## Background
Assembly shops hang heavy nutrunners and riveting tools over their benches. A fitter who holds such a tool all shift tires and drops it. We need a retractable tool spring balancer: a unit that hangs overhead and carries the tool on a rope, so that it floats at working height and rises out of the way when pushed up.

## Goals
- Carry tools of 10 to 13 kg over at least 1.3 m of travel.
- Friction apart, the rope's pull stays within 15 N of the tool's weight over the whole travel.
- The load is set on site with the 14 mm spanner that fitters carry, and can be read in steps of 1 kg.
- The rope can be held for a tool change, at heights no more than 100 mm apart.
- If the spring breaks, the tool falls no more than 200 mm.
- 100,000 full strokes with the heaviest tool.

## Constraints
- It hangs from a closed eye of 14 mm round bar, 40 mm inside, and must turn freely below it.
- A separate safety chain ends in an opening link of 12 mm round steel and must hold the unit if the main suspension fails.
- Each of these two attachments holds ten times the heaviest tool.
- No more than 200 mm wide, 220 mm deep and 420 mm from top to tool attachment with the rope in, since units hang side by side under a low rail.
- No more than 4.5 kg, because one person hangs it from a ladder.
- Indoors, 0 to 40 °C, with dust and oil mist.
- 8,000 units a year, at a works cost of no more than €95.

## Design

## What the tools ask of the rope
Tools of 10 to 13 kg gain hoses and sockets, so I rate the unit for 9 to 15 kg: a rope pull of 88 to 147 N. Travel is 1.5 m. The heaviest stroke then takes 147 N × 1.5 m = 220 J, all of it stored in the spring. The upper attachments are sized for 10 × 147 N = 1.47 kN.

## A level pull from a spring that stiffens
A spiral spring's torque rises as it winds. The rope therefore leaves a conical groove whose radius grows from 37 to 69.4 mm in 4.5 turns: 2π × 4.5 × 53.2 mm = 1,504 mm.

At 12 kg the torque must grow by 118 N × 32.4 mm = 3.8 N m over the stroke. A strip 55 × 0.9 mm and about 5.45 m long gives 0.79 N m a turn (2πEbt³/12L), or 3.6 N m in 4.5 turns. One rate can't suit every tool: 9 kg asks for 2.9 N m of growth and 15 kg for 4.8. I match the middle and accept an estimated error of up to 10 N at the ends.

At 15 kg the spring should work from about 5.8 to 9.8 N m, a little more growth than the formula gives, because coils that close up shorten the working strip. The upper figure gives 6 × 9,800 / (55 × 0.9²) = 1,320 MPa. The strip weighs 2.1 kg, which breaks the mass limit. A 1.3 kg strip doing the same work would run near 1,680 MPa, since stored energy goes with stress squared. I keep the lower stress for the sake of life; the miss in mass stays open, and the spring's work must be cut instead.

## The main choices

| Question | Chosen | Alternative | Why it loses |
|---|---|---|---|
| Drum | conical groove | cylinder of 53.2 mm radius | at 15 kg the pull would run from 109 to 184 N |
| Spring's place | in line with the drum | inside the drum | the cone's small end would have to clear a 132 mm spring case; at the same radius ratio its large end passes 240 mm, over the width limit |
| Load setting | worm and wheel | ratchet | each time the pawl is lifted, the hand holds the spring's torque, 5.8 N m at 15 kg even with the rope in |
| Fall arrest | plunger released by the spring itself | centrifugal pawl | it must let quick hand movements pass, so it catches later and harder |

## Keeping rope and suspension in line
The rope wanders sideways from 37 to 69 mm off the spindle and forward by 31.5 mm as it pays out. The top hook stands between these limits, 43 mm off the spindle, over the cone, where the case is slimmer. This also saves height. The hook swivels on a headed shaft in the case.

The drum runs on two bronze bushes, and the rope always pulls within the length that they span. The whole rope lies below the groove's edge, and the case's cone runs less than 3 mm from the drum, except at the rope's exit, the service window and the pocket for the hook shaft's head. Where the cone covers the groove, a slack 4 mm rope can't leave it. Through an open window the drum could draw in a hand that reaches for the lock, so a moulded lid with two M3 screws closes it.

## Setting, reading and locking
A one-start worm turns a 16-tooth wheel on the spindle, which holds the spring's inner end. With the rope in, one worm turn changes the pull by 0.79 / 16 / 0.037 = 1.3 N. At a lead angle of 4.8° it holds while friction stays above about 0.08. A pinion on the spindle's tip turns a dial with a mark for each kilogram, and the label is to carry a printed pointer just above the dial; this print and the marks' figures aren't in the model yet.

For tool changes a sprung plunger drops into one of six holes in the drum. At the largest radius they are 73 mm of rope apart. A plain plunger could be pulled with no tool on the rope, and the snap hook would fly up at whoever pulled it. This one has a head on a 7.2 mm neck, and each hole has a lip. The spring's torque presses the lip against the neck, and the head stays hooked 0.7 mm behind it until a tool takes the load and is moved a little. The holes are cast with their lips, since their cores draw toward the spring.

## When the spring breaks
A loaded spring draws its outer coil off the spring case wall. A broken one flies out to the wall and pushes a radial plunger 5 mm outward: 1.5 mm of running gap and 3.5 mm of overlap with six fixed stop pins. They stand 66° and 54° apart by turns, so that the plunger is free of them when the rope is in. The wider gap is at most 81 mm of rope, when the tool falls from full travel. Three pins would let it fall 148 mm, with a blow that I estimate at 3.3 kN. The blow goes roughly with the root of the fall, so six pins bring it to about 2.5 kN. A set screw holds each pin. In the three lugs without a bolt it goes in from the front, since the rope's hood stands behind one of them. The safety eye stands clear of the top pin, 43 mm off the spindle like the hook. The plunger's bracket has curved feet and tangent legs, which load its spot welds in shear.

## Pieces and processes
At 8,000 a year dies pay for the large shapes, and the cost limit rules out machining them from solid. The spindle turns only while the load is set, so its rear journal runs directly in the case and saves a bush.

| Pieces | Material | Process and what it asks |
|---|---|---|
| Case, cover, drum | aluminium A380 | die cast, fits machined; draft, walls near 3 mm, groove open to two slides |
| Top hook | 42CrMo4 | drop forged, tempered; one flat parting |
| Spindle, worm | 16MnCr5 | turned, teeth cut, case hardened, ground; run-out for the tools |
| Arbor | C45 | turned, broached, slit |
| Spiral spring | spring steel | ends and coils formed soft, then hardened |
| Spring case, catch, latch | DC01 | pressed; rounded bends |
| Spring case lid; plunger bracket | DX51D; S355 | pressed |
| Hook shaft, stop pins | 23MnB4 | cold headed, tempered |
| Safety and lock plungers | C45 | cold headed, the lock's neck turned, hardened |
| Plunger screw; rope collar | C45; 6061-T6 | turned |
| Dial, window lid; pin caps | acetal; TPE | injection moulded |
| Buffer | NBR, for the oil mist | compression moulded |
| Label | PET | printed, die cut |
| Latch spring | stainless 301 | coiled |
| Safety and lock springs | spring steel | coiled |

Bought: bushes, bolts, screws, rivets, washers, E-ring, key, grooved pin, the 4 mm rope set and the snap hook.

## Order of assembly
1. Fit the latch to the hook, push the hook shaft up through the case and rivet the hook on. Fit the lock plunger.
2. Weld catch and bracket to the spring case. Load spring and arbor, rivet the lid on, fit the safety plunger.
3. Anchor the rope and wind it on the drum. Join drum, spindle and spring case; lower them into the case, lead the rope out through its exit and bolt the cover on.
4. Screw in the worm from below and clip it.
5. Finish the rope's lower end. Wind in the rope and the preload with the worm. Only now fit the stop pins: a slack spring holds the safety plunger out.
6. Fit window lid, dial and label.

## Check against the brief

| Target | Verdict |
|---|---|
| 10 to 13 kg, 1.3 m | met: rated 9 to 15 kg, 1.5 m; once the spring is cut for the mass limit, the 13 kg must include hoses and sockets, which the buyer has yet to agree to |
| Pull within 15 N | to be tested; estimated within 10 N |
| 14 mm spanner, 1 kg steps | spanner met: the worm's hexagon is 14 mm; reading not yet shown: the marks stand 1 kg apart, but figures and pointer must be added; whether the greased worm holds its setting under vibration is to be tested, and if it creeps it needs a brake |
| Holding heights 100 mm apart | met: 73 mm at most |
| Fall up to 200 mm | to be tested; pins at most 81 mm of rope apart |
| 100,000 strokes | to be tested; the spring decides |
| 14 mm eye, free turning | met: the bowl takes 23 mm, and the swivel has no stop |
| 12 mm chain link | met: the eye's bore is 15 mm; the case lies close behind it, so a shackle's wider cheek would not fit |
| Ten times the load | to be tested; the hook's rivet sees 37 MPa in double shear, the safety eye about 23 MPa, but castings need a proof pull |
| 200 × 220 × 420 mm | met: 178 × 190 × about 374 mm; pulling the lock adds 3 mm of depth |
| 4.5 kg | missed: 5.36 kg; the spring must be cut to 13 kg and 1.3 m, 2.1 × (13 × 1.3) / (15 × 1.5) = 1.6 kg, which costs the reserve for hoses, and about 0.35 kg more, plus the weight of the stops asked for below, has to come out of the other 3.2 kg; a narrower strip shortens case, spring case, arbor and spindle, but whether that is enough must still be worked out |
| 0 to 40 °C, dust, oil mist | to be tested; nothing is sealed |
| €95 | not costed, and to be priced before release; die castings, plain bushes and bought rope parts serve it |

Weak spots, all still open:
- Friction must absorb the error in pull, and I have only estimated it; both must be measured on a loaded unit.
- There is no lower stop; one and a half turns of rope remain at full travel. A tool too heavy for the setting can run these off and jerk at the anchor, so a stop that keeps the last turn on the drum has to be worked out. It must yield, since a 15 kg tool on the 9 kg setting brings it (147 − 88) N × 1.5 m = 89 J, over seven times the 147 N × 0.081 m = 12 J of an arrest.
- The worm has no end stops. Set below about 8 kg, the outer coil begins to push the safety plunger out; set above 15 kg, the spring comes nearer to solid at full travel. Stops for both ends have to be designed.
- The worm's tooth pressure is high, and the spindle has little margin in an arrest. Both stresses must be worked out, and wheel or spindle enlarged if they are too high. The arrest may bend the spring case, which is then renewed with the spring. The test must include the snap hook.
- The lock hooks only once its plunger has dropped home. Whether it always does so while the tool moves is to be tested.

The model below has neither the smaller spring with its lighter surroundings nor the lower stop nor the worm's end stops nor the dial's figures and pointer yet, and all of these hold up its release.

design.py (build123d, millimetres) builds the pieces and their assembly, and ends with product, the parts list, where each made piece names the folder of its shop programs. Its other words: bodies: what moves as one, the first standing still; joins: how the copies of a body hold; joints: a tree, each at 0 in the pose drawn; after: joints that move first; holds_by: the pair that keeps a setting, or hand, or load; stops: copies that meet at the end of a range; couples: gears, screws, belts and cables; springs: their two ends; cables: drawn only; order: each copy with the way it comes from, and how far; show: about six seconds of the product at work; stands: false if it is held, hung or bolted down; mounted: what a wall, door or bench holds; carries: the load of its use; yearly: how many are made in a year; spec: the ratings, loads, sizes and flows of such a product; turn: leaves its place by turning. Part 1 of 2:

FILE: design.py
"""Spring balancer, 9 to 15 kg over 1.5 m. The spindle is the Y axis; y runs rearward from the joint of case and cover."""
from math import acos, asin, cos, degrees, pi, radians, sin, tan

from build123d import *


# Case
CASE_R, ROOM_R, WALL, DRAFT = 87.5, 83.7, 3, 2
SLOPE = tan(radians(DRAFT))
STOCK = 0.5  # on cast and forged faces that are machined
CONE_Y, CONE_R, BACK_Y, BACK_R = 85, 85, 130, 38.5  # the cone runs too close to the drum for a slack rope to leave its groove
SPIGOT_R, SPIGOT_H, SPIGOT_PLAY, REGISTER_H = 84, 2.5, 0.15, 3
LUGS, LUG_R, LUG_Y, BOLT_R = (30, 150, 270), 96, 36, 88
STOPS = *LUGS, 96, 216, 336  # the last three lugs carry no bolt and take their set screws from the front, clear of the rope hood; with the rope in, the safety plunger at 90 degrees is free of them
EYE_ANGLE, EYE_AT, EYE_D, EYE_R, EYE_T, EYE_FLANK = 63, 95.5, 15, 12.5, 7, 22
HOOK_X, HOOK_Y, BOSS_W, BOSS_TOP, SEAT_Z = 43, 103, 26, 89.5, 62
HOOD_X, HOOD_Y, HOOD_Z, HOOD_KNEE = 90, 73, -60, 90
ROPE_SLOT = (25, 119.5, 5), (56, 89, 9), (61, 76, 4), (85.3, 76, 4), (84.8, 89, 4), (58, 111, 9), (35.5, 128, 5)
WINDOW, WINDOW_R, WINDOW_Y = (168, 240), 50, 67
SHIELD, SHIELD_R, SHIELD_Y, SHIELD_T = (160, 248), 45, 57, 1.5  # the window's lid
SHIELD_SCREWS, SHIELD_SCREW_Y, SHIELD_SEAT, M3, M3_PITCH = (166, 242), 62, 86.9, 3, 0.5
BLOCK_Y, BLOCK_Z, WHEEL_FLOOR, POCKET_D = 160, (-25, 20.5), 150.2, 30
M5, M5_PITCH, M5_CORE, M5_DRILL, M5_CLEAR, TAP_ROOM, CASE_THREAD, DRUM_THREAD = 5, 0.8, 3.6, 4.2, 5.5, 1.5, 12.2, 8.8

# Cover, label and dial
RIM_Y, COVER_LUG_Y, COVER_LUG_R, BEAD_Y, PANEL_Y = -5, -8, 94.5, -21, -19
LABEL_R, LABEL_T, RING_R, RECESS_R, RECESS_Y = 59, 0.2, 34, 30, -11.5
LABEL_HOLE = 2 * RING_R + 0.6
COVER_HUB_Y, DIAL_BOSS_Y, DIAL_SEAT = 2, -2, -17.3
DIAL_R, DIAL_Y, DIAL_T, SCALE_R, TICK_L, TICK_STEP, FIRST_TICK = 27.5, -18, 2, 14.7, 4, 32, 60
DIAL_MODULE, PINION_TEETH, DIAL_TEETH, DIAL_SHIFT = 0.6, 11, 69, 0.4  # 3.35 spindle turns from 9 to 15 kg
DIAL_Z = DIAL_MODULE * (DIAL_TEETH - PINION_TEETH) / 2

# Drum and rope
DRUM_R, DRUM_Y, DRUM_END, DRUM_HUB_Y, HUB_WAIST, FLANGE_BOLT_R = 79.5, 61, 124, 64, 94, 73.5
FLANGE_BOLTS, LID_RIVETS = (28, 152, 225, 315), (15, 195)
ROPE_D, ROPE_R, ROPE_Y, GROWTH, LEAD, TURNS, DEAD_TURNS = 4, 37, 119, 7.2, 7, 4.5, 1.5
LIP, ANCHOR_R = 5, 67.5  # the cone stands LIP outside the rope's middle, so the whole rope lies below the groove's lower edge
TRAVEL = 2 * pi * TURNS * (ROPE_R + GROWTH * TURNS / 2)
PLUG_D, PLUG_PITCH, PLUG_DRILL, PLUG_L, BALL_D = 10, 1.5, 8.5, 8, 8  # M10, ISO 261
DRUM_BUSH, COVER_BUSH = (18, 22, 18, 26, 2), (10, 13, 10, 16, 1.5)  # ISO 2795: bore, outside, length, flange, its thickness

# Spindle and worm
MODULE, WHEEL_TEETH, WHEEL_SHIFT, WORM_PITCH_D, BACKLASH = 1.5, 16, 0.3, 18, 0.1
LEAD_ANGLE = degrees(asin(MODULE / WORM_PITCH_D))
WORM_LEAD = pi * MODULE / cos(radians(LEAD_ANGLE))
WORM_X, WORM_Y, WORM_BORE, WORM_ROOM, WORM_TIP, WORM_SHOULDER = -21.5, 142, 22, 21.5, 8, 13
WORM_D, WORM_ROOT, WORM_GAP, WORM_L = WORM_PITCH_D + 2 * MODULE, WORM_PITCH_D - 2.5 * MODULE, 1.15, 18
WORM_JOURNALS, WORM_NECK, WORM_COLLAR, WORM_BORE_L = (WORM_TIP - 0.06, WORM_BORE - 0.06), 14, -16.5, 10
HEX_AF, HEX_Z, WORM_END, CLIP_Z, CLIP_GROOVE, THRUST_T = 14, -38, 24.5, 21.5, (6, 0.8), 1.2
WORM_FLOOR = WORM_SHOULDER + THRUST_T
SPINDLE = {"pinion": (8.2, -15, -11.5), "neck": (5.5, -11.5, -3), "front": (9.96, -3, 3.9), "seat": (15.96, 3.9, 61.8),
           "axle": (17.96, 61.8, 127.7), "wheel": (27.9, 127.7, 150), "rear": (11.95, 150, 160)}  # diameter, from, to
REAR_BORE, TAIL_CHAMFER = 12, 1.3
KEY_W, KEY_L, KEY_SEAT, KEY_FLOOR, KEYWAY_W, KEYWAY_R = 5, 22, 4.98, 5, 5.06, 10.3  # DIN 6885 A: P9 in the spindle, D10 in the arbor
ARBOR_D, ARBOR_BORE, SLIT_W, SLIT_Z, SLIT_FLOOR, SLIT_ROUND = 27, 16, 2.4, 3.2, 9.2, 2

# Spring cartridge and fall arrest
CUP_R, CUP_T, CUP_Y, CUP_CORNER, CUP_HOLE, LID_T = 65, 0.91, 3, 2, ARBOR_D + 1.5, 0.38
FLANGE_Y = DRUM_Y - LID_T - CUP_T
SPRING_Y, SPRING_W, SPRING_T, SPRING_BEND = 32.5, 55, 0.9, 2.45  # 5.4 m of round-edged strip, packed with grease
SPRING_PRELOAD = 6  # turns from slack to 15 kg: 5.8 N m with the rope in; 9.8 N m and 1320 MPa with it out, 1.8 turns short of solid
SPRING_SET, FREE_R, FREE_PITCH = 0.0174, 76, 1.4  # free, it is curved so much less than wound solid, and its outer coils lie at this pitch within this radius
COILS = [14, 14, *[16 + 38 * k / 47 for k in range(48)], 59.05]  # radius at each half turn; loaded coils bunch to one side
SPRING_START = (COILS[0] - SPRING_BEND - 2, SPRING_BEND)
SPRING_PATH = [2, (-90, SPRING_BEND), *[(-180, (a + b) / 2) for a, b in zip(COILS, COILS[1:])], (180, SPRING_BEND), 6]
CATCH_T, CATCH_W, CATCH_START = 2.66, 30, (COILS[-1] + SPRING_BEND, -1.48)
CATCH_PATH = [17.4, (18.6, 4), 3, (20, CUP_R - CATCH_T / 2), 3]  # a lip, and a long foot on the wall
BRACKET_T, BRACKET_W, BRACKET_FLAT, BRACKET_KNEE, BRACKET_SLOPE, BRACKET_FOOT = 2.66, 26, 6.8, 5.4, 34, 15
FOOT_R = CUP_R + CUP_T + BRACKET_T / 2
BRACKET_LEG = (FOOT_R - BRACKET_KNEE) * tan(radians(BRACKET_SLOPE)) - BRACKET_FLAT / cos(radians(BRACKET_SLOPE))
BRACKET_TOP = (FOOT_R - BRACKET_KNEE) * cos(radians(BRACKET_SLOPE)) + BRACKET_LEG * sin(radians(BRACKET_SLOPE)) + BRACKET_KNEE + BRACKET_T / 2
BRACKET_HALF = [BRACKET_FLAT, (BRACKET_SLOPE, BRACKET_KNEE), BRACKET_LEG, (BRACKET_FOOT, FOOT_R), 3]  # tangent legs load the welds of the curved feet in shear only
PLUNGER_D, PLUNGER_HOLE, PLUNGER_TIP, PLUNGER_STROKE, COLLAR_D = 6, 6.2, 77, 5, 9
PLUNGER_FOOT, COLLAR_Z = CUP_R - PLUNGER_STROKE, (CUP_R + CUP_T, CUP_R + CUP_T + 0.8)
GLAND_D, GLAND_PITCH, GLAND_BORE, GLAND_FLOOR, GLAND_TOP, GLAND_SLOT = 12, 0.75, 7.9, 75.4, 76.8, (1.2, 0.7)
GLAND_SKIRT = COLLAR_Z[1] + PLUNGER_STROKE
STOP_D, STOP_HOLE, STOP_L, STOP_HEAD, STOP_SEAT, STOP_SHOULDER, SET_SCREW_R = 8, 8.2, 17, (14, 2), 95.5, 3, 90
ARREST_Y, STOP_SINK = 20, 11.4  # the plane of plunger and pins; the countersink of the five flush pins
STOP_GROOVE = 6.5, SET_SCREW_R - STOP_SEAT - 1.9, SET_SCREW_R - STOP_SEAT + 1.9  # diameter, from, to
SAFETY_SPRING = dict(wire=0.5, outer=7.4, active_coils=3, free_length=13, fitted_length=round(GLAND_FLOOR - COLLAR_Z[1], 2))

# Drum lock
LOCK_X, LOCK_BORE, LOCK_STEM, LOCK_GUIDE, LOCK_FLOOR, LOCK_TOP, LOCK_HOLE = 23, 9, 5, 5.3, 154, 165, 10
LOCK_NOSE, LOCK_SHOULDER, LOCK_END, LOCK_LIFT, LOCK_DROP = 126, 141, 168.5, 3, 6
LOCK_NECK, LOCK_LIP = (7.2, 127.5, 131), (12, 122)  # diameter, from, to; the hole's wide part and where its lip begins, behind which the plunger's head hooks
CROSS_D, CROSS_L, CROSS_Y, CAP_R, CAP_GRIP = 3, 35, 164.5, 3, 5
LOCK_SPRING = dict(wire=0.8, outer=8.2, active_coils=7, free_length=23, fitted_length=LOCK_FLOOR - LOCK_SHOULDER)

# Top hook
HOOK_Z, SHANK_D, SHANK_H, RIVET_Z, RIVET_GRIP = 91, 22, 21, 8, 20
SHAFT_D, SHAFT_HEAD, SHAFT_IN, SWIVEL_BORE = 11.9, (18, 4), 16, 12.2
HOOK_BORE, SHAFT_HOLE_Z = (12, SHAFT_IN + 0.5), SEAT_Z - HOOK_Z - RIVET_Z
RIVET_HOLE, SMALL_RIVET_HOLE, LATCH_HOLE = 5.1, 3.1, 3.2
PIVOT = 9, 27
CHEEKS, SPRING_SLOT, SLOT_FLOOR, SLOT_Z = 13.6, 7.938, 4, (25.2, 37)
LATCH_T, LATCH_W, LATCH_BEND, LATCH_BACK, LATCH_L, LATCH_SWING = 0.91, 14.4, 1.8, 6.5, 24, 48
LATCH_WING = (3.5, -2), (0, -6.5, 3), (-10.5, 10, 3), (-11, 15, 1), (-3.5, 16, 8), (1, LATCH_L, 1)
LATCH_WIRE, LATCH_COIL_R, LATCH_PITCH, LATCH_SPLAY, LATCH_PRELOAD = 1, 3.1, 1.1, (15, 11), 40
LATCH_WRAP = 5.5 * 360 - sum(LATCH_SPLAY)
LATCH_LEGS = [(reach - LATCH_WIRE / 2 - LATCH_COIL_R * cos(radians(a))) / sin(radians(a))
              for reach, a in zip((PIVOT[0] - SLOT_FLOOR, LATCH_BACK - LATCH_T), LATCH_SPLAY)]
HOOK_ROWS = [  # inner edge, outer edge, thickness, how far the inner bead stands out
    ((9.5, 17), (-10, 17), 13, 0), ((8.5, 27), (-11, 26), 13, 0.3), ((3.5, 36.5), (-14.5, 32.5), 13, 0.8),
    ((-4, 45), (-20, 38.5), 13, 1), ((-9.5, 51.5), (-26, 46), 13, 1), ((-11.5, 58.5), (-29, 59), 13, 1),
    ((-8.5, 66), (-23, 75.5), 13, 1), ((0, 70.5), (-3, 84.5), 13, 1), ((8.5, 67.5), (16, 77), 12, 0.8),
    ((12, 60.5), (22, 64), 10.5, 0.3), ((PIVOT[0] + LATCH_BACK, PIVOT[1] + LATCH_L), (23.5, 55), 9, 0),
    ((21, 46), (25.5, 52.5), 8, 0), ((26, 44.5), (27.5, 51.5), 7, 0), ((29.5, 46.6), (29.7, 49.4), 2.8, 0)]

# Rope end
BUFFER_D, BUFFER_L, ROPE_COLLAR, ROPE_HOLE, SLEEVE_L = 25, 13.5, (20, 7), 4.5, 14
EYE_BEND, EYE_BOTTOM, THIMBLE_T = 8.5, -123, 0.8
SNAP_WIRE, SNAP_BIG, SNAP_SMALL, SNAP_L, SNAP_LEAN = 5, 15.5, 10, 53, 15
GATE_D, GATE_PITCH, GATE_THREAD, GATE_PIVOT, GATE_SWING, SNAP_NOSE, SNAP_SLEEVE = 4.5, 0.75, (17, 42), 46.5, 40, 12, (22, 36)  # along the gate

CUT, ON = Mode.SUBTRACT, (Align.CENTER, Align.CENTER, Align.MIN)


def front(y):
    """The plane at depth y, seen from the front."""
    return Plane.XZ.offset(-y)


def polar(r, angle):
    return r * cos(radians(angle)), r * sin(radians(angle))


def around(r, angle, y):
    x, z = polar(r, angle)
    return x, y, z


def forward(*point):
    """A place whose z points to the front."""
    return Pos(*point) * Rot(X=90)


def rearward(*point):
    return Pos(*point) * Rot(X=-90)


def outward(r, angle, y):
    return Pos(around(r, angle, y)) * Rot(Y=90 - angle)


def outline(*corners):
    """A polygon; a third number rounds that corner."""
    with BuildSketch() as sketch:
        Polygon(*[c[:2] for c in corners], align=None)
        for x, y, radius in (c for c in corners if len(c) == 3):
            fillet(sketch.vertices().sort_by_distance((x, y, 0))[0], radius)
    return sketch.sketch


def turned(*profile, axis=Axis.Y):
    """A solid of revolution from (radius, place along the axis)."""
    with BuildPart() as part:
        with BuildSketch(Plane.XY if axis == Axis.Y else Plane.XZ):
            add(outline(*profile))
        revolve(axis=axis)
    return part.part


def core(d, mouth, end):
    """A drafted round along Y, d across at its mouth."""
    return turned((0, mouth), (d / 2, mouth), (d / 2 - SLOPE * abs(end - mouth), end), (0, end))


def drilled(d, depth):
    return turned((0, 0), (d / 2, 0), (d / 2, -depth), (0, -depth - 0.3 * d), axis=Axis.Z)


def tapped(depth):
    """A blind M5 hole."""
    floor = -depth - TAP_ROOM
    return turned((0, 0), (M5 / 2, 0), (M5 / 2, -depth), (M5_DRILL / 2, -depth), (M5_DRILL / 2, floor), (0, floor - 0.3 * M5_DRILL), axis=Axis.Z)


def ring(bore, outside, length):
    return turned((bore / 2, 0), (outside / 2, 0), (outside / 2, length), (bore / 2, length), axis=Axis.Z)


def strip(start, heading, path, thickness):
    """The edge of a bent strip. The path of its middle lists straights and (angle to the left, radius)."""
    with BuildSketch() as sketch:
        with BuildLine():
            ends = []
            for side in (thickness / 2, -thickness / 2):
                first = point = Vector(start) + polar(side, heading + 90)
                way = heading
                for move in path:
                    if isinstance(move, tuple):
                        angle, radius = move
                        point = JernArc(point, polar(1, way), radius - side * angle / abs(angle), angle) @ 1
                        way += angle
                    else:
                        point = PolarLine(point, move, way) @ 1
                ends.append((first, point))
            for pair in zip(*ends):
                Line(*pair)
        make_face()
    return sketch.sketch


def gear(module, teeth, shift, backlash, root, tip):
    """Involute teeth of 20 degrees, the first on +x."""
    pitch, pressure = module * teeth / 2, radians(20)
    base, involute = pitch * cos(pressure), lambda a: tan(a) - a
    half = (pi / 2 + 2 * shift * tan(pressure) - backlash / module) / teeth + involute(pressure)
    low = max(base, root)
    flank = [(r, degrees(half - involute(acos(base / r)))) for r in (low + (tip - low) * (k / 4) ** 1.5 for k in range(5))]
    with BuildSketch() as sketch:
        with BuildLine():
            for middle in (360 * k / teeth for k in range(teeth)):
                for side in (1, -1):
                    Spline(*[polar(r, middle + side * a) for r, a in flank])
                    if root < base:
                        Line(polar(root, middle + side * flank[0][1]), polar(base, middle + side * flank[0][1]))
                CenterArc((0, 0), tip, middle - flank[-1][1], 2 * flank[-1][1])
                CenterArc((0, 0), root, middle + flank[0][1], 360 / teeth - 2 * flank[0][1])
        make_face()
    return sketch.sketch


def roots(builder):
    """The edges where the last feature grows out of the body."""
    return [edge for edge in builder.edges(Select.NEW) if edge.is_interior]


def case_room():
    """The inside of the case, with the rope hood and the pocket for the hook shaft's head."""
    floor, cone, wide = BACK_Y - WALL, CONE_Y - 1, CONE_R - WALL - 0.2
    with BuildPart() as room:
        for y, left, right, low, high in ((cone - 1, 20, 89, HOOD_Z + 3.3, 1.5), (floor, 21.5, 43.5, HOOD_Z + 4.8, 0)):
            with BuildSketch(front(y)):
                Polygon((left, high), (left, low), (right, low), (right, high), align=None)
        loft()
        add(core(2 * wide - 0.2, cone - 2, BACK_Y), mode=Mode.INTERSECT)
        add(turned((0, -1), (ROOM_R, -1), (wide + 0.7, WINDOW_Y - 1), (wide, cone), (BACK_R - 1, floor), (0, floor)))
        seat, mouth = SHAFT_HEAD[0] / 2 + 0.5, cone - 1 - HOOK_Y
        with BuildSketch(Plane((HOOK_X, HOOK_Y, SEAT_Z))):
            add(outline((-seat - 0.5, mouth), (seat + 0.5, mouth), (seat - 0.3, seat, 9), (0.3 - seat, seat, 9)))
        extrude(amount=-45)
        with Locations((HOOK_X, HOOK_Y, SEAT_Z)):
            Cylinder(seat + 1.5, 15, align=ON, mode=CUT)
    return room.part


def rope_slot():
    with BuildPart() as slot:
        with BuildSketch(Plane.XY.offset(HOOD_Z - 8)):
            add(outline(*ROPE_SLOT))
        extrude(amount=45, taper=1.5)
    return slot.part


def rope_hood():
    with BuildPart() as hood:
        for z, right, face, knee, back in ((6, CONE_R - 0.3, HOOD_Y - SLOPE * (6 - HOOD_Z), HOOD_KNEE + 2, 45), (HOOD_Z, HOOD_X, HOOD_Y, HOOD_KNEE, 48)):
            with BuildSketch(Plane.XY.offset(z)):
                side = lambda y: right - SLOPE * (y - HOOD_Y)
                Polygon((14 + SLOPE * face, face), (side(face), face), (side(knee), knee), (back, BACK_Y), (14 + SLOPE * BACK_Y, BACK_Y), align=None)
        loft()
        split(bisect_by=Plane((0, BACK_Y, WALL), z_dir=(0, -SLOPE, -1)))
    return hood.part


def worm_block():
    with BuildPart() as block:
        with BuildSketch(Plane((WORM_X, 0, 0))):
            add(outline((-15, BACK_Y - 7), (15, BACK_Y - 7), (14, WORM_Y + 14.5, 12), (-14, WORM_Y + 14.5, 12)))
        extrude(amount=30, both=True)
        for z, up in ((BLOCK_Z[0] + 1, 1), (BLOCK_Z[1], -1)):
            split(bisect_by=Plane((0, WORM_Y, z), z_dir=(0, -SLOPE, up)))
    return block.part


def worm_core():
    return Pos(WORM_X, WORM_Y, 0) * turned((0, -130), (WORM_D / 2, -130), (WORM_D / 2, BLOCK_Z[0]), (9.4, WORM_FLOOR - STOCK), (0, WORM_FLOOR - STOCK), axis=Axis.Z)


def case_casting():
    with BuildPart() as case:
        add(turned((0, -STOCK), (CASE_R, -STOCK), (CONE_R, CONE_Y, 4), (BACK_R, BACK_Y), (0, BACK_Y)))
        # bolt lugs
        with BuildSketch(front(-STOCK)):
            for angle in STOPS:
                with PolarLocations(0, 1, angle):
                    add(outline((80, -12), (LUG_R, -7.5, 2.5), (LUG_R, 7.5, 2.5), (80, 12)))
        extrude(amount=-LUG_Y - STOCK, taper=DRAFT)
        fillet(roots(case), 1.5)
        for r, mouth, end, angles in ((BOLT_R, -STOCK, CASE_THREAD + 1, LUGS), (SET_SCREW_R, LUG_Y, ARREST_Y + 0.5, LUGS),
                                      (SET_SCREW_R, -STOCK, ARREST_Y - 0.5, STOPS[3:])):
            with Locations([around(r, angle, 0) for angle in angles]):
                add(core(M5_CORE, mouth, end), mode=CUT)
        # safety eye
        with BuildSketch(front(-STOCK)):
            with PolarLocations(EYE_AT, 1, EYE_ANGLE):
                apex = EYE_R / sin(radians(EYE_FLANK))
                foot = (apex + 16) * tan(radians(EYE_FLANK))
                add(outline((-16, -foot), (apex, 0, EYE_R), (-16, foot)))
        extrude(amount=-EYE_T - STOCK, taper=DRAFT)
        fillet(roots(case), 2.5)
        with Locations(around(EYE_AT, EYE_ANGLE, 0)):
            add(core(EYE_D + 1, EYE_T + 3, -STOCK), mode=CUT)
        # hook boss and its gusset; the boss is round for an even wall
        with Locations((HOOK_X, HOOK_Y, 15)):
            Cone(BOSS_W / 2 + 1.3, BOSS_W / 2, BOSS_TOP - 15, align=ON)
        fillet(roots(case), 1.5)
        fillet(case.faces().sort_by_distance((HOOK_X, HOOK_Y, BOSS_TOP))[0].edges(), 3)
        for z, length, thick in ((58, 17, 6), (86.5, 12.5, 4), (BOSS_TOP - 0.3, 3.5, 3.8)):
            with BuildSketch(Plane((HOOK_X - 9.5, HOOK_Y - 2, z))):
                Rectangle(length, thick, align=(Align.MAX, Align.CENTER))
        loft(ruled=True)
        with BuildSketch(front(HOOK_Y)):  # roof of the pocket for the hook shaft's head
            with Locations((HOOK_X, SEAT_Z + WALL)):
                add(outline((-13.3, -30), (13.3, -30), (12.8, 0, 2), (-12.8, 0, 2)))
        extrude(amount=HOOK_Y - CONE_Y + 4)
        add(rope_hood())
        # worm block, spindle boss and lock boss
        add(worm_block())
        add(turned((0, BACK_Y - 1), (POCKET_D / 2 + 4, BACK_Y - 1), (POCKET_D / 2 + 3.2, WHEEL_FLOOR + 4, 2), (10.3, WHEEL_FLOOR + 4), (10, BLOCK_Y, 1), (0, BLOCK_Y)))
        with Locations((LOCK_X, 0, 0)):
            add(core(18, BACK_Y - 1, LOCK_TOP))
            add(core(LOCK_BORE - 0.7, BACK_Y - WALL, LOCK_FLOOR - STOCK), mode=CUT)
        for drop, angle in ((0, 0), (LOCK_DROP, 90)):  # release notch and lock notch
            with BuildSketch(front(LOCK_TOP)):
                with Locations((LOCK_X, 0)):
                    Rectangle(18, CROSS_D + 1.6, rotation=angle)
            extrude(amount=LOCK_TOP - CROSS_Y + CROSS_D / 2 + drop, taper=3, mode=CUT)
        add(case_room(), mode=CUT)
        add(rope_slot(), mode=CUT)
        add(core(POCKET_D + 1.7, BACK_Y - WALL, WHEEL_FLOOR - STOCK), mode=CUT)
        add(core(REAR_BORE - 0.7, WHEEL_FLOOR - 1, BLOCK_Y), mode=CUT)
        add(worm_core(), mode=CUT)
        with Locations((HOOK_X, HOOK_Y, SEAT_Z)):
            Cone(5.1, 5.9, BOSS_TOP - SEAT_Z, align=ON, mode=CUT)
        # service window
        with BuildSketch(front(WINDOW_Y)):
            a, b = WINDOW
            add(outline(*[(*polar(WINDOW_R, b + (a - b) * k / 2), 25 if k == 1 else 5) for k in range(3)], polar(120, a), polar(120, b)))
        extrude(amount=WINDOW_Y - BACK_Y, taper=-2 * DRAFT, mode=CUT)
    return case.part


def make_case():
    with BuildPart() as case:
        add(case_casting())
        split(bisect_by=front(0), keep=Keep.BOTTOM)
        for x, d, depth in ((0, 2 * SPIGOT_R, REGISTER_H), (0, POCKET_D, WHEEL_FLOOR), (0, REAR_BORE, BLOCK_Y),
                            (LOCK_X, LOCK_BORE, LOCK_FLOOR), (LOCK_X, LOCK_GUIDE, LOCK_TOP)):
            with Locations(rearward(x, 0, 0)):
                Cylinder(d / 2, depth, align=ON, mode=CUT)
        with Locations((WORM_X, WORM_Y, BLOCK_Z[0])):
            for d, z in ((WORM_BORE, BLOCK_Z[0] + WORM_BORE_L), (WORM_ROOM, WORM_FLOOR), (WORM_TIP, WORM_END)):
                Cylinder(d / 2, z - BLOCK_Z[0], align=ON, mode=CUT)
        with Locations((HOOK_X, HOOK_Y, SEAT_Z)):
            Cylinder(SWIVEL_BORE / 2, BOSS_TOP - SEAT_Z, align=ON, mode=CUT)
        for angle in LUGS:
            with Locations(forward(*around(BOLT_R, angle, 0))):
                add(tapped(CASE_THREAD), mode=CUT)
        for angle in STOPS:
            with Locations(outward(DRUM_R, angle, ARREST_Y)):
                Cylinder(STOP_HOLE / 2, STOP_L, align=ON, mode=CUT)
            way, length = (rearward, LUG_Y - ARREST_Y) if angle in LUGS else (forward, ARREST_Y)
            with Locations(way(*around(SET_SCREW_R, angle, ARREST_Y))):
                Cylinder(M5 / 2, length, align=ON, mode=CUT)
        with Locations([outward(STOP_SEAT, angle, ARREST_Y) for angle in STOPS[1:]]):
            add(turned((0, -STOP_SINK / 2), (STOP_SINK / 2 + 1, 1), (0, 1), axis=Axis.Z), mode=CUT)
        with Locations([outward(ROOM_R - 3, angle, SHIELD_SCREW_Y) for angle in SHIELD_SCREWS]):
            Cylinder(M3 / 2, 8, align=ON, mode=CUT)
    return case.part


def make_window_lid():
    """A shell that lies on the case round the service window, with flats for the screws' heads."""
    t = SHIELD_T
    skirt = CONE_R + (CASE_R - CONE_R) * (CONE_Y - SHIELD_Y) / (CONE_Y + STOCK)
    tip = CONE_Y + (CONE_R - SHIELD_R) * (BACK_Y - CONE_Y) / (CONE_R - BACK_R)
    with BuildPart() as lid:
        add(turned((skirt, SHIELD_Y), (CONE_R, CONE_Y, 3), (SHIELD_R, tip), (SHIELD_R + 0.7 * t, tip + 0.7 * t),
                   (CONE_R + t, CONE_Y + 0.4 * t, 3 + t), (skirt + t, SHIELD_Y)))
        with BuildSketch(front(0)):
            Polygon((0, 0), *[polar(140, angle) for angle in SHIELD], align=None)
        extrude(amount=-BACK_Y, mode=Mode.INTERSECT)
        with Locations([outward(SHIELD_SEAT, angle, SHIELD_SCREW_Y) for angle in SHIELD_SCREWS]):
            Cylinder(3.2, 3, align=ON, mode=CUT)
            Cylinder(M3 / 2 + 0.2, 5, mode=CUT)
    return lid.part


def cover_casting():
    under, spigot = PANEL_Y + 2.5, SPIGOT_H
    with BuildPart() as cover:
        with BuildSketch(front(STOCK)):
            with PolarLocations(0, len(LUGS), LUGS[0]):
                add(outline((73.5, -15.5), (COVER_LUG_R, -8, 2.5), (COVER_LUG_R, 8, 2.5), (73.5, 15.5)))
        extrude(amount=STOCK - COVER_LUG_Y, taper=DRAFT)
        fillet(cover.edges().group_by(Axis.Y)[0], 1)
        add(turned((0, PANEL_Y), (LABEL_R + 0.4, PANEL_Y), (LABEL_R + 1, BEAD_Y, 1.5), (67.5, BEAD_Y, 5), (77.5, RIM_Y, 3),
                   (CASE_R - 0.3, RIM_Y, 2), (CASE_R, STOCK), (SPIGOT_R + STOCK, STOCK), (SPIGOT_R + 0.4, spigot - 1), (SPIGOT_R - 0.6, spigot), (0, spigot)))
        add(turned((0, under), (66.5, under, 3), (75.7, RIM_Y + 3, 3), (81, RIM_Y + 3, 1), (81.5, spigot), (0, spigot)), mode=CUT)
        with Locations((0, 0, DIAL_Z)):
            add(turned((0, BEAD_Y), (RING_R - 0.3, BEAD_Y, 1.3), (RING_R, PANEL_Y + 0.5), (RING_R - 1, under - 0.5), (RING_R - 1.5, RECESS_Y + 2.5, 3), (0, RECESS_Y + 2.5)))
            add(turned((0, BEAD_Y), (RECESS_R + 0.8, BEAD_Y), (RECESS_R, BEAD_Y + 0.8, 1), (RECESS_R - 0.5, RECESS_Y, 1), (0, RECESS_Y)), mode=CUT)
            add(core(11, RECESS_Y + 1, DIAL_BOSS_Y))
        add(core(21, RECESS_Y + 1, COVER_HUB_Y + STOCK))
        add(core(COVER_BUSH[1] - 0.7, COVER_HUB_Y + STOCK, RECESS_Y), mode=CUT)
        with Locations([around(SET_SCREW_R, angle, 0) for angle in STOPS[3:]]):  # notches that let the front set screws pass
            add(core(7.4, RIM_Y - 1, 1), mode=CUT)
    return cover.part


def make_cover():
    with BuildPart() as cover:
        add(cover_casting())
        with Locations(rearward(0, 0, 0)):
            add(ring(2 * SPIGOT_R - SPIGOT_PLAY, 200, 5), mode=CUT)
        with Locations(rearward(0, COVER_HUB_Y, 0)):
            Cylinder(11, 1, align=ON, mode=CUT)
        with BuildSketch(front(SPIGOT_H)):
            Circle(COVER_BUSH[1] / 2)
            with Locations((0, DIAL_Z)):
                Circle(M5 / 2)
            with PolarLocations(BOLT_R, len(LUGS), LUGS[0]):
                Circle(M5_CLEAR / 2)
        extrude(amount=SPIGOT_H - RECESS_Y, mode=CUT)
    return cover.part


def make_label():
    with BuildPart() as label:
        with BuildSketch():
            Circle(LABEL_R)
            with Locations((0, DIAL_Z)):
                Circle(LABEL_HOLE / 2, mode=CUT)
        extrude(amount=LABEL_T)
    return label.part


def make_dial():
    back, foot, pitch = DIAL_Y + DIAL_T, RECESS_Y - 0.1, DIAL_MODULE * DIAL_TEETH / 2
    with BuildPart() as dial:
        add(turned((3.65, DIAL_SEAT), (5.6, DIAL_SEAT), (5.7, DIAL_Y - 1.5, 0.5), (7.1, DIAL_Y - 1.5, 0.5), (7.3, DIAL_Y),
                   (DIAL_R - 0.1, DIAL_Y, 0.5), (DIAL_R, back), (6.2, back), (5.4, back + 1.5), (5.3, foot), (3.75, foot)))
        # ring of inside teeth
        add(turned((pitch - 1, back), (pitch + 2.7, back), (pitch + 2.6, foot - 0.4), (pitch - 1, foot - 0.4)))
        with BuildSketch(front(back)):
            add(gear(DIAL_MODULE, DIAL_TEETH, DIAL_SHIFT, -BACKLASH, pitch + DIAL_MODULE * (DIAL_SHIFT - 0.75), pitch + DIAL_MODULE * (DIAL_SHIFT + 1.3)), rotation=-90)
            Circle(10, mode=CUT)
        extrude(amount=back - foot, mode=CUT)
        # scale: seven ticks between two end marks
        with BuildSketch(front(DIAL_Y)):
            add(strip(polar(SCALE_R, FIRST_TICK - 3), FIRST_TICK + 87, [(8 * TICK_STEP + 6, SCALE_R)], 1.3))
            with PolarLocations(SCALE_R + TICK_L / 2, 9, FIRST_TICK, 9 * TICK_STEP):
                Rectangle(TICK_L, 1.3)
        extrude(amount=1, taper=18)
    return dial.part


def groove_plane(turn):
    """The section through the rope's middle, so many turns from where it leaves the full drum."""
    rise = turn + sin(4 * pi * turn) / (4 * pi)  # the groove dwells where the die's slides part
    dive = max(1 + 2 * (rise - TURNS - DEAD_TURNS), 0)  # the last half turn dives toward the anchor
    centre = around((ROPE_R + GROWTH * rise) * (1 - dive) + ANCHOR_R * dive, 360 * turn, ROPE_Y - LEAD * (rise + dive / 2))
    return Plane(centre, x_dir=around(1, 360 * turn, 0), z_dir=around(1, 360 * turn + 90, 0))


ANCHOR = groove_plane(TURNS + DEAD_TURNS).origin
PLUG_FLOOR, PLUG_THREAD = ANCHOR_R - BALL_D / 2, ANCHOR_R + 1.5


def wound(section, first):
    """A section led along the conical helix to the anchor, in lengths of half a turn."""
    last = round(16 * (TURNS + DEAD_TURNS))
    marks = [round(16 * first), *range(6, last, 8), last]
    return [Solid.make_loft([groove_plane(k / 16) * section.wire() for k in range(a, b + 1)]) for a, b in zip(marks, marks[1:])]


def drum_casting():
    face, web, deep_web = DRUM_Y - STOCK, DRUM_Y + 8, DRUM_Y + 14
    cone = lambda y, off: (ROPE_R + (ROPE_Y - y) * GROWTH / LEAD + off, y)
    rim = ROPE_Y - (DRUM_R - ROPE_R - LIP) * LEAD / GROWTH
    with BuildPart() as drum:
        add(turned((0, DRUM_HUB_Y - STOCK), (13.7, DRUM_HUB_Y - STOCK), (14.9, ROPE_Y, 2), cone(ROPE_Y, -6.8), cone(84, -6.8), (67, web, 2),
                   (DRUM_R - 3, web, 1), (DRUM_R - 2.5, face), (DRUM_R, face), (DRUM_R, rim), cone(DRUM_END, LIP), (0, DRUM_END)))
        for start, arc, deep in ((190, 180, deep_web), (300, 115, web + 2.5)):  # cored out ahead of the last turn
            with BuildSketch(Plane.XY.rotated((0, -start, 0))):
                add(outline((63, web - 1), (DRUM_R - 3.2, web - 1), (DRUM_R - 3.7, deep, 1), (63, deep)))
            revolve(axis=Axis.Y, revolution_arc=arc, mode=CUT)
        with BuildSketch(front(ROPE_Y + 1)):
            with PolarLocations(40, 3, 90):
                Rectangle(58, 4.2)
        ribs = extrude(amount=ROPE_Y - 84, taper=1.3, mode=Mode.PRIVATE)
        add(ribs & turned((0, web), cone(web, -6), cone(ROPE_Y + 1, -6), (0, ROPE_Y + 1)))
        for angle in FLANGE_BOLTS:
            with Locations(around(FLANGE_BOLT_R, angle, 0)):
                add(core(10, deep_web + 0.5, face))
                add(core(M5_CORE, face, deep_web - 1 if angle < 180 else web + 1), mode=CUT)
        with BuildSketch(front(ANCHOR.Y + 17)):  # pad and boss round the anchor
            add(outline((60.9, 7.5, 3), (60.9, -28), (63, -28), (67.5, -12), (67.5, 7.5)))
        extrude(amount=22.5, taper=DRAFT)
        with Locations(outward(ANCHOR.X - 3, 0, ANCHOR.Y)):
            Cone(8.6, 8, DRUM_R - ANCHOR.X + 2.5, align=ON)
        with BuildSketch(mode=Mode.PRIVATE) as groove:
            with BuildLine():
                floor = CenterArc((0, 0), ROPE_D / 2 + 0.2, 96, 168)
                Polyline(floor @ 0, floor @ 0 - (floor % 0) * 14, floor @ 1 + (floor % 1) * 14, floor @ 1)
            make_face()
        add(wound(groove.sketch, -1 / 8), mode=CUT)
        with Locations(outward(PLUG_FLOOR + STOCK, 0, ANCHOR.Y)):
            Cone(3.5, 4.2, 17, align=ON, mode=CUT)
        for k in range(6):
            with Locations(around(LOCK_X, 60 * k, 0)):
                add(core(LOCK_HOLE + 0.3, ROPE_Y, DRUM_END), mode=CUT)
                add(core(LOCK_LIP[0], ROPE_Y, LOCK_LIP[1]), mode=CUT)
        for mouth in (DRUM_HUB_Y - STOCK, DRUM_END):
            add(core(DRUM_BUSH[1] - 0.7, mouth, HUB_WAIST), mode=CUT)
    return drum.part


def make_drum():
    with BuildPart() as drum:
        add(drum_casting())
        with Locations(rearward(0, 0, 0)):
            for r, y in ((DRUM_R + 1, DRUM_Y), (15, DRUM_HUB_Y), (DRUM_BUSH[1] / 2, DRUM_END)):
                Cylinder(r, y, align=ON, mode=CUT)
        with Locations([forward(*around(FLANGE_BOLT_R, angle, DRUM_Y)) for angle in FLANGE_BOLTS]):
            add(tapped(DRUM_THREAD), mode=CUT)
        for d, floor in ((PLUG_DRILL, PLUG_FLOOR), (PLUG_D, PLUG_THREAD)):
            with Locations(outward(floor, 0, ANCHOR.Y)):
                Cylinder(d / 2, 20, align=ON, mode=CUT)
    return drum.part


def spindle_profile(steps):
    """The corners of each step, chamfered toward the nearer end of the spindle."""
    corners = {}
    for name, (d, start, end) in steps.items():
        first = [(d / 2, start)] if name in ("neck", "rear") else [(round(d / 2 - 0.5, 3), start), (d / 2, start + 0.5)]
        last = {"wheel": 0.5, "rear": TAIL_CHAMFER}.get(name)
        corners[name] = first + ([(d / 2, end - last), (d / 2 - last, end)] if last else [(d / 2, end)])
    return corners


def make_spindle():
    with BuildPart() as spindle:
        add(turned((0, SPINDLE["pinion"][1]), *dict.fromkeys(sum(spindle_profile(SPINDLE).values(), [])), (0, SPINDLE["rear"][2])))
        d, start, end = SPINDLE["pinion"]
        with BuildSketch(front(end)):
            Circle(d)
            add(gear(DIAL_MODULE, PINION_TEETH, DIAL_SHIFT, BACKLASH, DIAL_MODULE * (PINION_TEETH / 2 + DIAL_SHIFT - 1.25), d / 2 + 0.05), rotation=-90, mode=CUT)
        extrude(amount=end - start, mode=CUT)
        d, start, end = SPINDLE["wheel"]
        module = WORM_LEAD / pi
        twist = degrees(tan(radians(LEAD_ANGLE)) / (module * WHEEL_TEETH / 2))
        with BuildSketch(front(start), mode=Mode.PRIVATE) as gaps:
            Circle(d)
            add(gear(module, WHEEL_TEETH, WHEEL_SHIFT, BACKLASH, module * (WHEEL_TEETH / 2 + WHEEL_SHIFT - 1.25), d / 2 + 0.1), rotation=twist * (WORM_Y - start), mode=CUT)
        add(Solid.extrude_linear_with_rotation(gaps.sketch.face(), (0, start, 0), (0, end - start, 0), twist * (end - start)), mode=CUT)
        with BuildSketch(Plane((-KEY_FLOOR, SPRING_Y, 0), x_dir=(0, 1, 0), z_dir=(-1, 0, 0))):
            SlotOverall(KEY_L, KEY_SEAT)
        extrude(amount=KEY_W, mode=CUT)
    return spindle.part


def worm_profile(stock):
    """The rising steps from the tip to the head, with stock on the journals."""
    tip, journal = (d / 2 + stock for d in WORM_JOURNALS)
    return [(tip - 0.5, WORM_END), (tip, WORM_END - 0.5), (tip, WORM_SHOULDER), (WORM_NECK / 2, WORM_SHOULDER), (WORM_NECK / 2, WORM_L / 2),
            (WORM_D / 2, WORM_L / 2), (WORM_D / 2, WORM_COLLAR), (journal, WORM_COLLAR - 0.5 - stock), (journal, HEX_Z)]


def make_worm():
    with BuildPart() as groove:
        with BuildLine():
            Helix(WORM_LEAD, WORM_LEAD, WORM_PITCH_D / 2)
        with BuildSketch(Plane.XZ):
            root, top = WORM_ROOT / 2, WORM_D / 2 + 0.2
            wide = WORM_GAP / 2 + (top - root) * tan(radians(20))
            Polygon((root, -WORM_GAP / 2), (top, -wide), (top, wide), (root, WORM_GAP / 2), align=None)
        sweep(is_frenet=True)
    with BuildPart() as worm:
        add(turned((0, WORM_END), *worm_profile(0), (0, HEX_Z), axis=Axis.Z))
        with Locations((0, 0, WORM_COLLAR)):
            add(ring(WORM_NECK, WORM_BORE, -WORM_L / 2 - WORM_COLLAR), mode=CUT)
        for turn in range(-3, 3):
            with Locations((0, 0, turn * WORM_LEAD)):
                add(groove.part, mode=CUT)
        with Locations((0, 0, CLIP_Z)):  # DIN 6799 groove
            add(ring(CLIP_GROOVE[0], WORM_D, CLIP_GROOVE[1]), mode=CUT)
        with BuildSketch(Plane.XY.offset(HEX_Z)):  # spanner size to DIN 475
            Circle(WORM_BORE)
            RegularPolygon(HEX_AF / 2, 6, major_radius=False, mode=CUT)
        extrude(amount=BLOCK_Z[0] - HEX_Z, mode=CUT)
    return worm.part


def make_arbor():
    _, start, end = SPINDLE["seat"]
    with BuildPart() as arbor:
        with Locations(rearward(0, start, 0)):
            add(ring(ARBOR_BORE, ARBOR_D, end - start))
        chamfer(arbor.edges().filter_by(GeomType.CIRCLE).group_by(SortBy.RADIUS)[-1].sort_by(Axis.Y)[-1], 0.5)
        with BuildSketch(front(end)):
            Rectangle(KEYWAY_R, KEYWAY_W, align=(Align.MAX, Align.CENTER))
            flank, back, top = SLIT_Z - SLIT_W / 2, SLIT_Z + SLIT_W / 2, ARBOR_D / 2 + 0.02  # the driving flank is rounded to the spring's bend
            add(outline((SLIT_FLOOR, back), (SLIT_FLOOR, flank), (top, flank, SLIT_ROUND), (top, -flank), (ARBOR_D, -flank), (ARBOR_D, back)))
        extrude(amount=end - start, mode=CUT)
    return arbor.part


def make_spiral_spring():
    with BuildPart() as spring:
        with BuildSketch(Plane.XZ):
            add(strip(SPRING_START, 0, SPRING_PATH, SPRING_T))
        extrude(amount=SPRING_W / 2, both=True)
    return spring.part


CARTRIDGE_HOLES = [(CUP_HOLE, (0, 0)), *[(M5_CLEAR, polar(FLANGE_BOLT_R, a)) for a in FLANGE_BOLTS], *[(SMALL_RIVET_HOLE, polar(FLANGE_BOLT_R, a)) for a in LID_RIVETS]]


def cup_face(inside):
    """The spring case's inner or outer face, from its middle to the flange."""
    t = 0 if inside else CUP_T
    return [(0, CUP_Y + CUP_T - t), (CUP_R + t, CUP_Y + CUP_T - t, CUP_CORNER + t), (CUP_R + t, FLANGE_Y + CUP_T - t, 2.5 + CUP_T - t)]


def make_spring_case():
    with BuildPart() as cup:
        add(turned(*cup_face(False), (DRUM_R, FLANGE_Y), (DRUM_R, FLANGE_Y + CUP_T), *cup_face(True)[::-1]))
        with BuildSketch(front(DRUM_Y)):
            for d, centre in CARTRIDGE_HOLES:
                with Locations(centre):
                    Circle(d / 2)
        extrude(amount=DRUM_Y, mode=CUT)
        with Locations((0, ARREST_Y, CUP_R)):
            Cylinder(PLUNGER_HOLE / 2, 5, mode=CUT)
    return cup.part


def make_spring_lid():
    with BuildPart() as lid:
        with BuildSketch():
            Circle(DRUM_R)
            for d, centre in CARTRIDGE_HOLES:
                with Locations(centre):
                    Circle(d / 2, mode=CUT)
        extrude(amount=LID_T)
    return lid.part


def make_spring_catch():
    with BuildPart() as catch:
        with BuildSketch(Plane.XZ):
            add(strip(CATCH_START, 90, CATCH_PATH, CATCH_T))
        extrude(amount=CATCH_W / 2, both=True)
    return catch.part


def make_plunger_bracket():
    with BuildPart() as bracket:
        with BuildSketch(Plane.XZ):
            add(strip((0, -BRACKET_T / 2), 180, BRACKET_HALF, BRACKET_T))
        extrude(amount=BRACKET_W / 2, both=True)
        mirror(about=Plane.YZ)
        Hole(GLAND_D / 2)
    return bracket.part


def safety_profile():
    r, collar = PLUNGER_D / 2, COLLAR_D / 2
    return [(0, PLUNGER_FOOT), (r - 0.3, PLUNGER_FOOT), (r, PLUNGER_FOOT + 0.3), (r, COLLAR_Z[0]), (collar, COLLAR_Z[0]), (collar, COLLAR_Z[1]),
            (r, COLLAR_Z[1]), (r, PLUNGER_TIP - 0.3), (r - 0.3, PLUNGER_TIP), (0, PLUNGER_TIP)]


def make_safety_plunger():
    """From 9 kg up the spring's outer coil stays clear of it; a slack or broken spring spreads and pushes it in front of the stop pins."""
    return turned(*safety_profile(), axis=Axis.Z)


def make_plunger_screw():
    skirt, r = GLAND_SKIRT, GLAND_D / 2
    with BuildPart() as screw:
        add(turned((GLAND_BORE / 2, skirt), (r - 0.5, skirt), (r, skirt + 0.5), (r, GLAND_TOP), (PLUNGER_HOLE / 2, GLAND_TOP),
                   (PLUNGER_HOLE / 2, GLAND_FLOOR), (GLAND_BORE / 2, GLAND_FLOOR), axis=Axis.Z))
        with Locations((0, 0, GLAND_TOP)):  # for a forked driver to DIN 3115, which straddles the plunger
            Box(GLAND_D + 1, GLAND_SLOT[0], 2 * GLAND_SLOT[1], mode=CUT)
    return screw.part


def headed(d, length, head, height):
    """A pin's profile, from the tip to the top of its head; the head bears at z = 0."""
    return [(0, -length), (d / 2 - 0.4, -length), (d / 2, 0.4 - length), (d / 2, 0), (head / 2, 0), (head / 2, height - 0.5), (head / 2 - 0.5, height), (0, height)]


def stop_pin_profile(shoulder):
    points = headed(STOP_D, STOP_L, *STOP_HEAD)
    if not shoulder:  # countersunk
        return points[:3] + [(STOP_D / 2, (STOP_D - STOP_SINK) / 2), (STOP_SINK / 2 - 0.4, -0.4), (STOP_SINK / 2 - 0.4, -0.2), (0, -0.2)]
    return points[:4] + [(STOP_D / 2 + 1, 0), (STOP_D / 2 + 1, shoulder)] + [(r, z + shoulder) for r, z in points[4:]]


def make_stop_pin(shoulder=0):
    with BuildPart() as pin:
        add(turned(*stop_pin_profile(shoulder), axis=Axis.Z))
        with Locations((0, 0, STOP_GROOVE[1])):
            add(ring(STOP_GROOVE[0], STOP_D + 1, STOP_GROOVE[2] - STOP_GROOVE[1]), mode=CUT)
    return pin.part


def lock_profile():
    stem, step, nose = LOCK_STEM / 2, LOCK_STEM / 2 + 0.65, LOCK_BORE / 2 - 0.1
    neck, start, end = LOCK_NECK[0] / 2, *LOCK_NECK[1:]
    return [(0, LOCK_NOSE), (nose - 0.5, LOCK_NOSE), (nose, LOCK_NOSE + 0.5), (nose, start), (neck, start), (neck, end), (nose, end),
            (nose, LOCK_SHOULDER), (step, LOCK_SHOULDER),
            (step, LOCK_FLOOR - LOCK_LIFT), (stem, LOCK_FLOOR - LOCK_LIFT), (stem, LOCK_END - 0.5), (stem - 0.5, LOCK_END), (0, LOCK_END)]


def make_lock_plunger():
    with BuildPart() as plunger:
        add(turned(*lock_profile()))
        with Locations(outward(0, 0, CROSS_Y)):
            Hole(CROSS_D / 2)
    return plunger.part


def make_pin_cap():
    return turned((CROSS_D / 2 - 0.15, 0), (CAP_R, 0), (CAP_R - 0.15, CAP_GRIP + 1.6, 2), (0, CAP_GRIP + 1.6), (0, CAP_GRIP), (CROSS_D / 2 - 0.15, CAP_GRIP), axis=Axis.Z)


def hook_section(inner, outer, thickness, bead):
    """An oval that, with bead 1, becomes a round inner bead with a thinner back."""
    a, b = Vector(inner[0], 0, inner[1]), Vector(outer[0], 0, outer[1])
    points = []
    for k, beaded in enumerate((0, 0.5, 0.89, 1, 0.78, 0.68, 0.62, 0.39, 0)):
        along, oval = polar(1, 22.5 * k)
        points.append(a + (b - a) * (1 - along) / 2 + (0, (oval + bead * (beaded - oval)) * thickness / 2, 0))
    return Face(Wire([Edge.make_spline(points + [Vector(p.X, -p.Y, p.Z) for p in points[-2:0:-1]], periodic=True, parameters=list(range(17)))]))


def hook_forging():
    with BuildPart() as hook:
        loft([hook_section(*row) for row in HOOK_ROWS])
        add(turned((0, -3), (SHANK_D / 2, -3), (SHANK_D / 2, SHANK_H, 1.5), (4, SHANK_H + 2.5), (0, SHANK_H + 2.5), axis=Axis.Z))
        with BuildSketch(Plane.XZ):
            with Locations(PIVOT):
                Circle(4.8)
        extrude(amount=CHEEKS / 2, both=True, taper=7)
        for side in (1, -1):
            split(bisect_by=Plane((0, 0, -2.4), z_dir=(0, *polar(1, 90 + 7 * side))))
        for place in (forward(0, -RIVET_GRIP / 2, RIVET_Z), rearward(0, RIVET_GRIP / 2, RIVET_Z)):  # flat seats for the rivet's heads
            with Locations(place):
                Cone(4.5, 6, 1.5, align=ON, mode=CUT)
    return hook.part


def make_top_hook():
    with BuildPart() as hook:
        add(hook_forging())
        split(bisect_by=Plane.XY)
        add(drilled(*HOOK_BORE), rotation=(180, 0, 0), mode=CUT)
        with BuildSketch(Plane.XZ):
            with Locations((0, RIVET_Z)):
                Circle(RIVET_HOLE / 2)
            with Locations(PIVOT):
                Circle(SMALL_RIVET_HOLE / 2)
        extrude(amount=SHANK_D, both=True, mode=CUT)
        with BuildSketch(Plane.YZ.offset(SLOT_FLOOR)):  # room for the latch spring
            with Locations((0, sum(SLOT_Z) / 2)):
                SlotCenterToCenter(SLOT_Z[1] - SLOT_Z[0], SPRING_SLOT, rotation=90)
        extrude(amount=11, mode=CUT)
    return hook.part


def shaft_profile():
    return headed(SHAFT_D, HOOK_Z + SHAFT_IN - SEAT_Z, *SHAFT_HEAD)


def make_hook_shaft():
    with BuildPart() as shaft:
        add(turned(*shaft_profile(), axis=Axis.Z))
        with Locations(forward(0, 0, SHAFT_HOLE_Z)):
            Hole(RIVET_HOLE / 2)
    return shaft.part


def latch_side():
    return outline((LATCH_BACK + 1, LATCH_WING[0][1]), *LATCH_WING, (LATCH_BACK + 1, LATCH_L))


def make_latch():
    with BuildPart() as latch:
        with BuildSketch():
            bend = (90, LATCH_BEND + LATCH_T / 2)
            add(strip((LATCH_BACK - LATCH_BEND - LATCH_T - 20, -(LATCH_W + LATCH_T) / 2), 0, [20, bend, LATCH_W - 2 * LATCH_BEND, bend, 20], LATCH_T))
        extrude(amount=30, both=True)
        with BuildSketch(Plane.XZ):
            add(latch_side())
            Circle(LATCH_HOLE / 2, mode=CUT)
        extrude(amount=LATCH_W, both=True, mode=Mode.INTERSECT)
    return latch.part


def latch_wire():
    """The middle line of the latch spring."""
    with BuildLine() as line:
        height = LATCH_PITCH * LATCH_WRAP / 360
        coil = Helix(LATCH_PITCH, height, LATCH_COIL_R, center=(0, 0, -height / 2))
        Line(coil @ 0 - (0, LATCH_LEGS[0]), coil @ 0)
        Line(coil @ 1, coil @ 1 + polar(LATCH_LEGS[1], LATCH_WRAP + 90))
    return line.wire()


def make_latch_spring():
    path = latch_wire()
    with BuildPart() as spring:
        with BuildSketch(Plane(path @ 0, z_dir=path % 0)):
            Circle(LATCH_WIRE / 2)
        sweep(path=path, transition=Transition.TRANSFORMED)
    return spring.part


def make_coil_spring(sizes):
    return ring(sizes["outer"] - 2 * sizes["wire"], sizes["outer"], sizes["fitted_length"])


def make_buffer():
    return turned((ROPE_HOLE / 2, 0), (BUFFER_D / 2, 0), (BUFFER_D / 2 - 0.5, BUFFER_L, 2), (ROPE_D / 2, BUFFER_L), axis=Axis.Z)


def make_rope_collar():
    with BuildPart() as collar:
        add(ring(ROPE_HOLE, *ROPE_COLLAR))
        chamfer(collar.edges().group_by(Axis.Z)[0].sort_by(SortBy.RADIUS)[-1], 1)
    return collar.part


# Bought parts

def make_bush(bore, outside, length, flange, thick):
    seat, end = outside / 2 + 0.025, thick - length
    return turned((bore / 2, thick), (flange / 2, thick), (flange / 2, 0), (seat, 0), (seat, end + 0.4), (seat - 0.4, end), (bore / 2, end), axis=Axis.Z)


def make_bolt(length):
    with BuildPart() as bolt:
        with BuildSketch():
            RegularPolygon(4, 6, major_radius=False)
        extrude(amount=3.5)
        add(turned((0, 0), (4, 0), (4.7, 0.5), (4.7, 3), (3.9, 3.5), (3.2, 3.5), (2.8, 3.2), (0, 3.2), axis=Axis.Z), mode=Mode.INTERSECT)
        add(turned((0, 0), (M5 / 2, 0), (M5 / 2, 0.6 - length), (1.9, -length), (0, -length), axis=Axis.Z))
    return bolt.part


def make_spring_washer():
    with BuildPart() as washer:
        add(ring(5.1, 9.2, 1.2))
        with Locations((4, 0, 0)):
            Box(4, 0.5, 3, mode=CUT)
    return washer.part

def make_set_screw(d, length, key, point=0.6):
    with BuildPart() as screw:
        add(turned((0, 0), (d / 2, 0), (d / 2, point - length), (d / 2 - point, -length), (0, -length), axis=Axis.Z))
        with BuildSketch():
            RegularPolygon(key / 2, 6, major_radius=False)
        extrude(amount=-0.39 * length, mode=CUT)
    return screw.part


def make_dial_screw():
    with BuildPart() as screw:
        add(turned((0, -7), (M5 / 2, -7), (M5 / 2, 0), (3.5, 0), (3.5, 6), (5.5, 6), (5.5, 8.7, 0.8), (0, 8.7), axis=Axis.Z))
        with Locations((0, 0, 8.7)):
            Box(12, 1.2, 2.6, mode=CUT)
    return screw.part


def make_window_screw():
    with BuildPart() as screw:
        add(turned((0, -4), (M3 / 2 - 0.3, -4), (M3 / 2, -3.7), (M3 / 2, 0), (2.8, 0), (2.8, 1.8, 0.8), (0, 1.8), axis=Axis.Z))
        with Locations((0, 0, 1.8)):
            Box(6, 0.8, 1.4, mode=CUT)
    return screw.part


def make_rivet(d, grip):
    with BuildPart() as rivet:
        with BuildSketch(Plane.XZ):
            with BuildLine():
                head, high = 0.875 * d, 0.6 * d
                Polyline((head, 0), (d / 2, 0), (d / 2, -grip), (head, -grip))
                TangentArc((0, high), (head, 0), tangent=(1, 0))
                TangentArc((0, -grip - high), (head, -grip), tangent=(1, 0))
                Line((0, high), (0, -grip - high))
            make_face()
        revolve()
    return rivet.part


def make_e_ring():
    with BuildPart() as clip:
        add(ring(CLIP_GROOVE[0], 12, 0.7))
        with BuildSketch():
            Rectangle(7, 5.2, align=(Align.MIN, Align.CENTER))
        extrude(amount=1, mode=CUT)
    return clip.part


def make_key():
    with BuildPart() as key:
        with BuildSketch():
            SlotOverall(KEY_L, KEY_W, rotation=90)
        extrude(amount=KEY_W)
    return key.part


def make_cross_pin():
    with BuildPart() as pin:
        Cylinder(CROSS_D / 2, CROSS_L, align=ON)
        with Locations((0, 0, CROSS_L / 2)):  # three raised ridges
            Cylinder(CROSS_D / 2 + 0.05, CROSS_L / 3)
    return pin.part


def make_wire_rope():
    with BuildSketch() as section:
        Circle(ROPE_D / 2)
    with BuildPart() as rope:
        add(wound(section.sketch, 0))
        with Locations(ANCHOR):
            Sphere(BALL_D / 2)
    return rope.part


SLEEVE_TOP = HOOD_Z - BUFFER_L - ROPE_COLLAR[1]
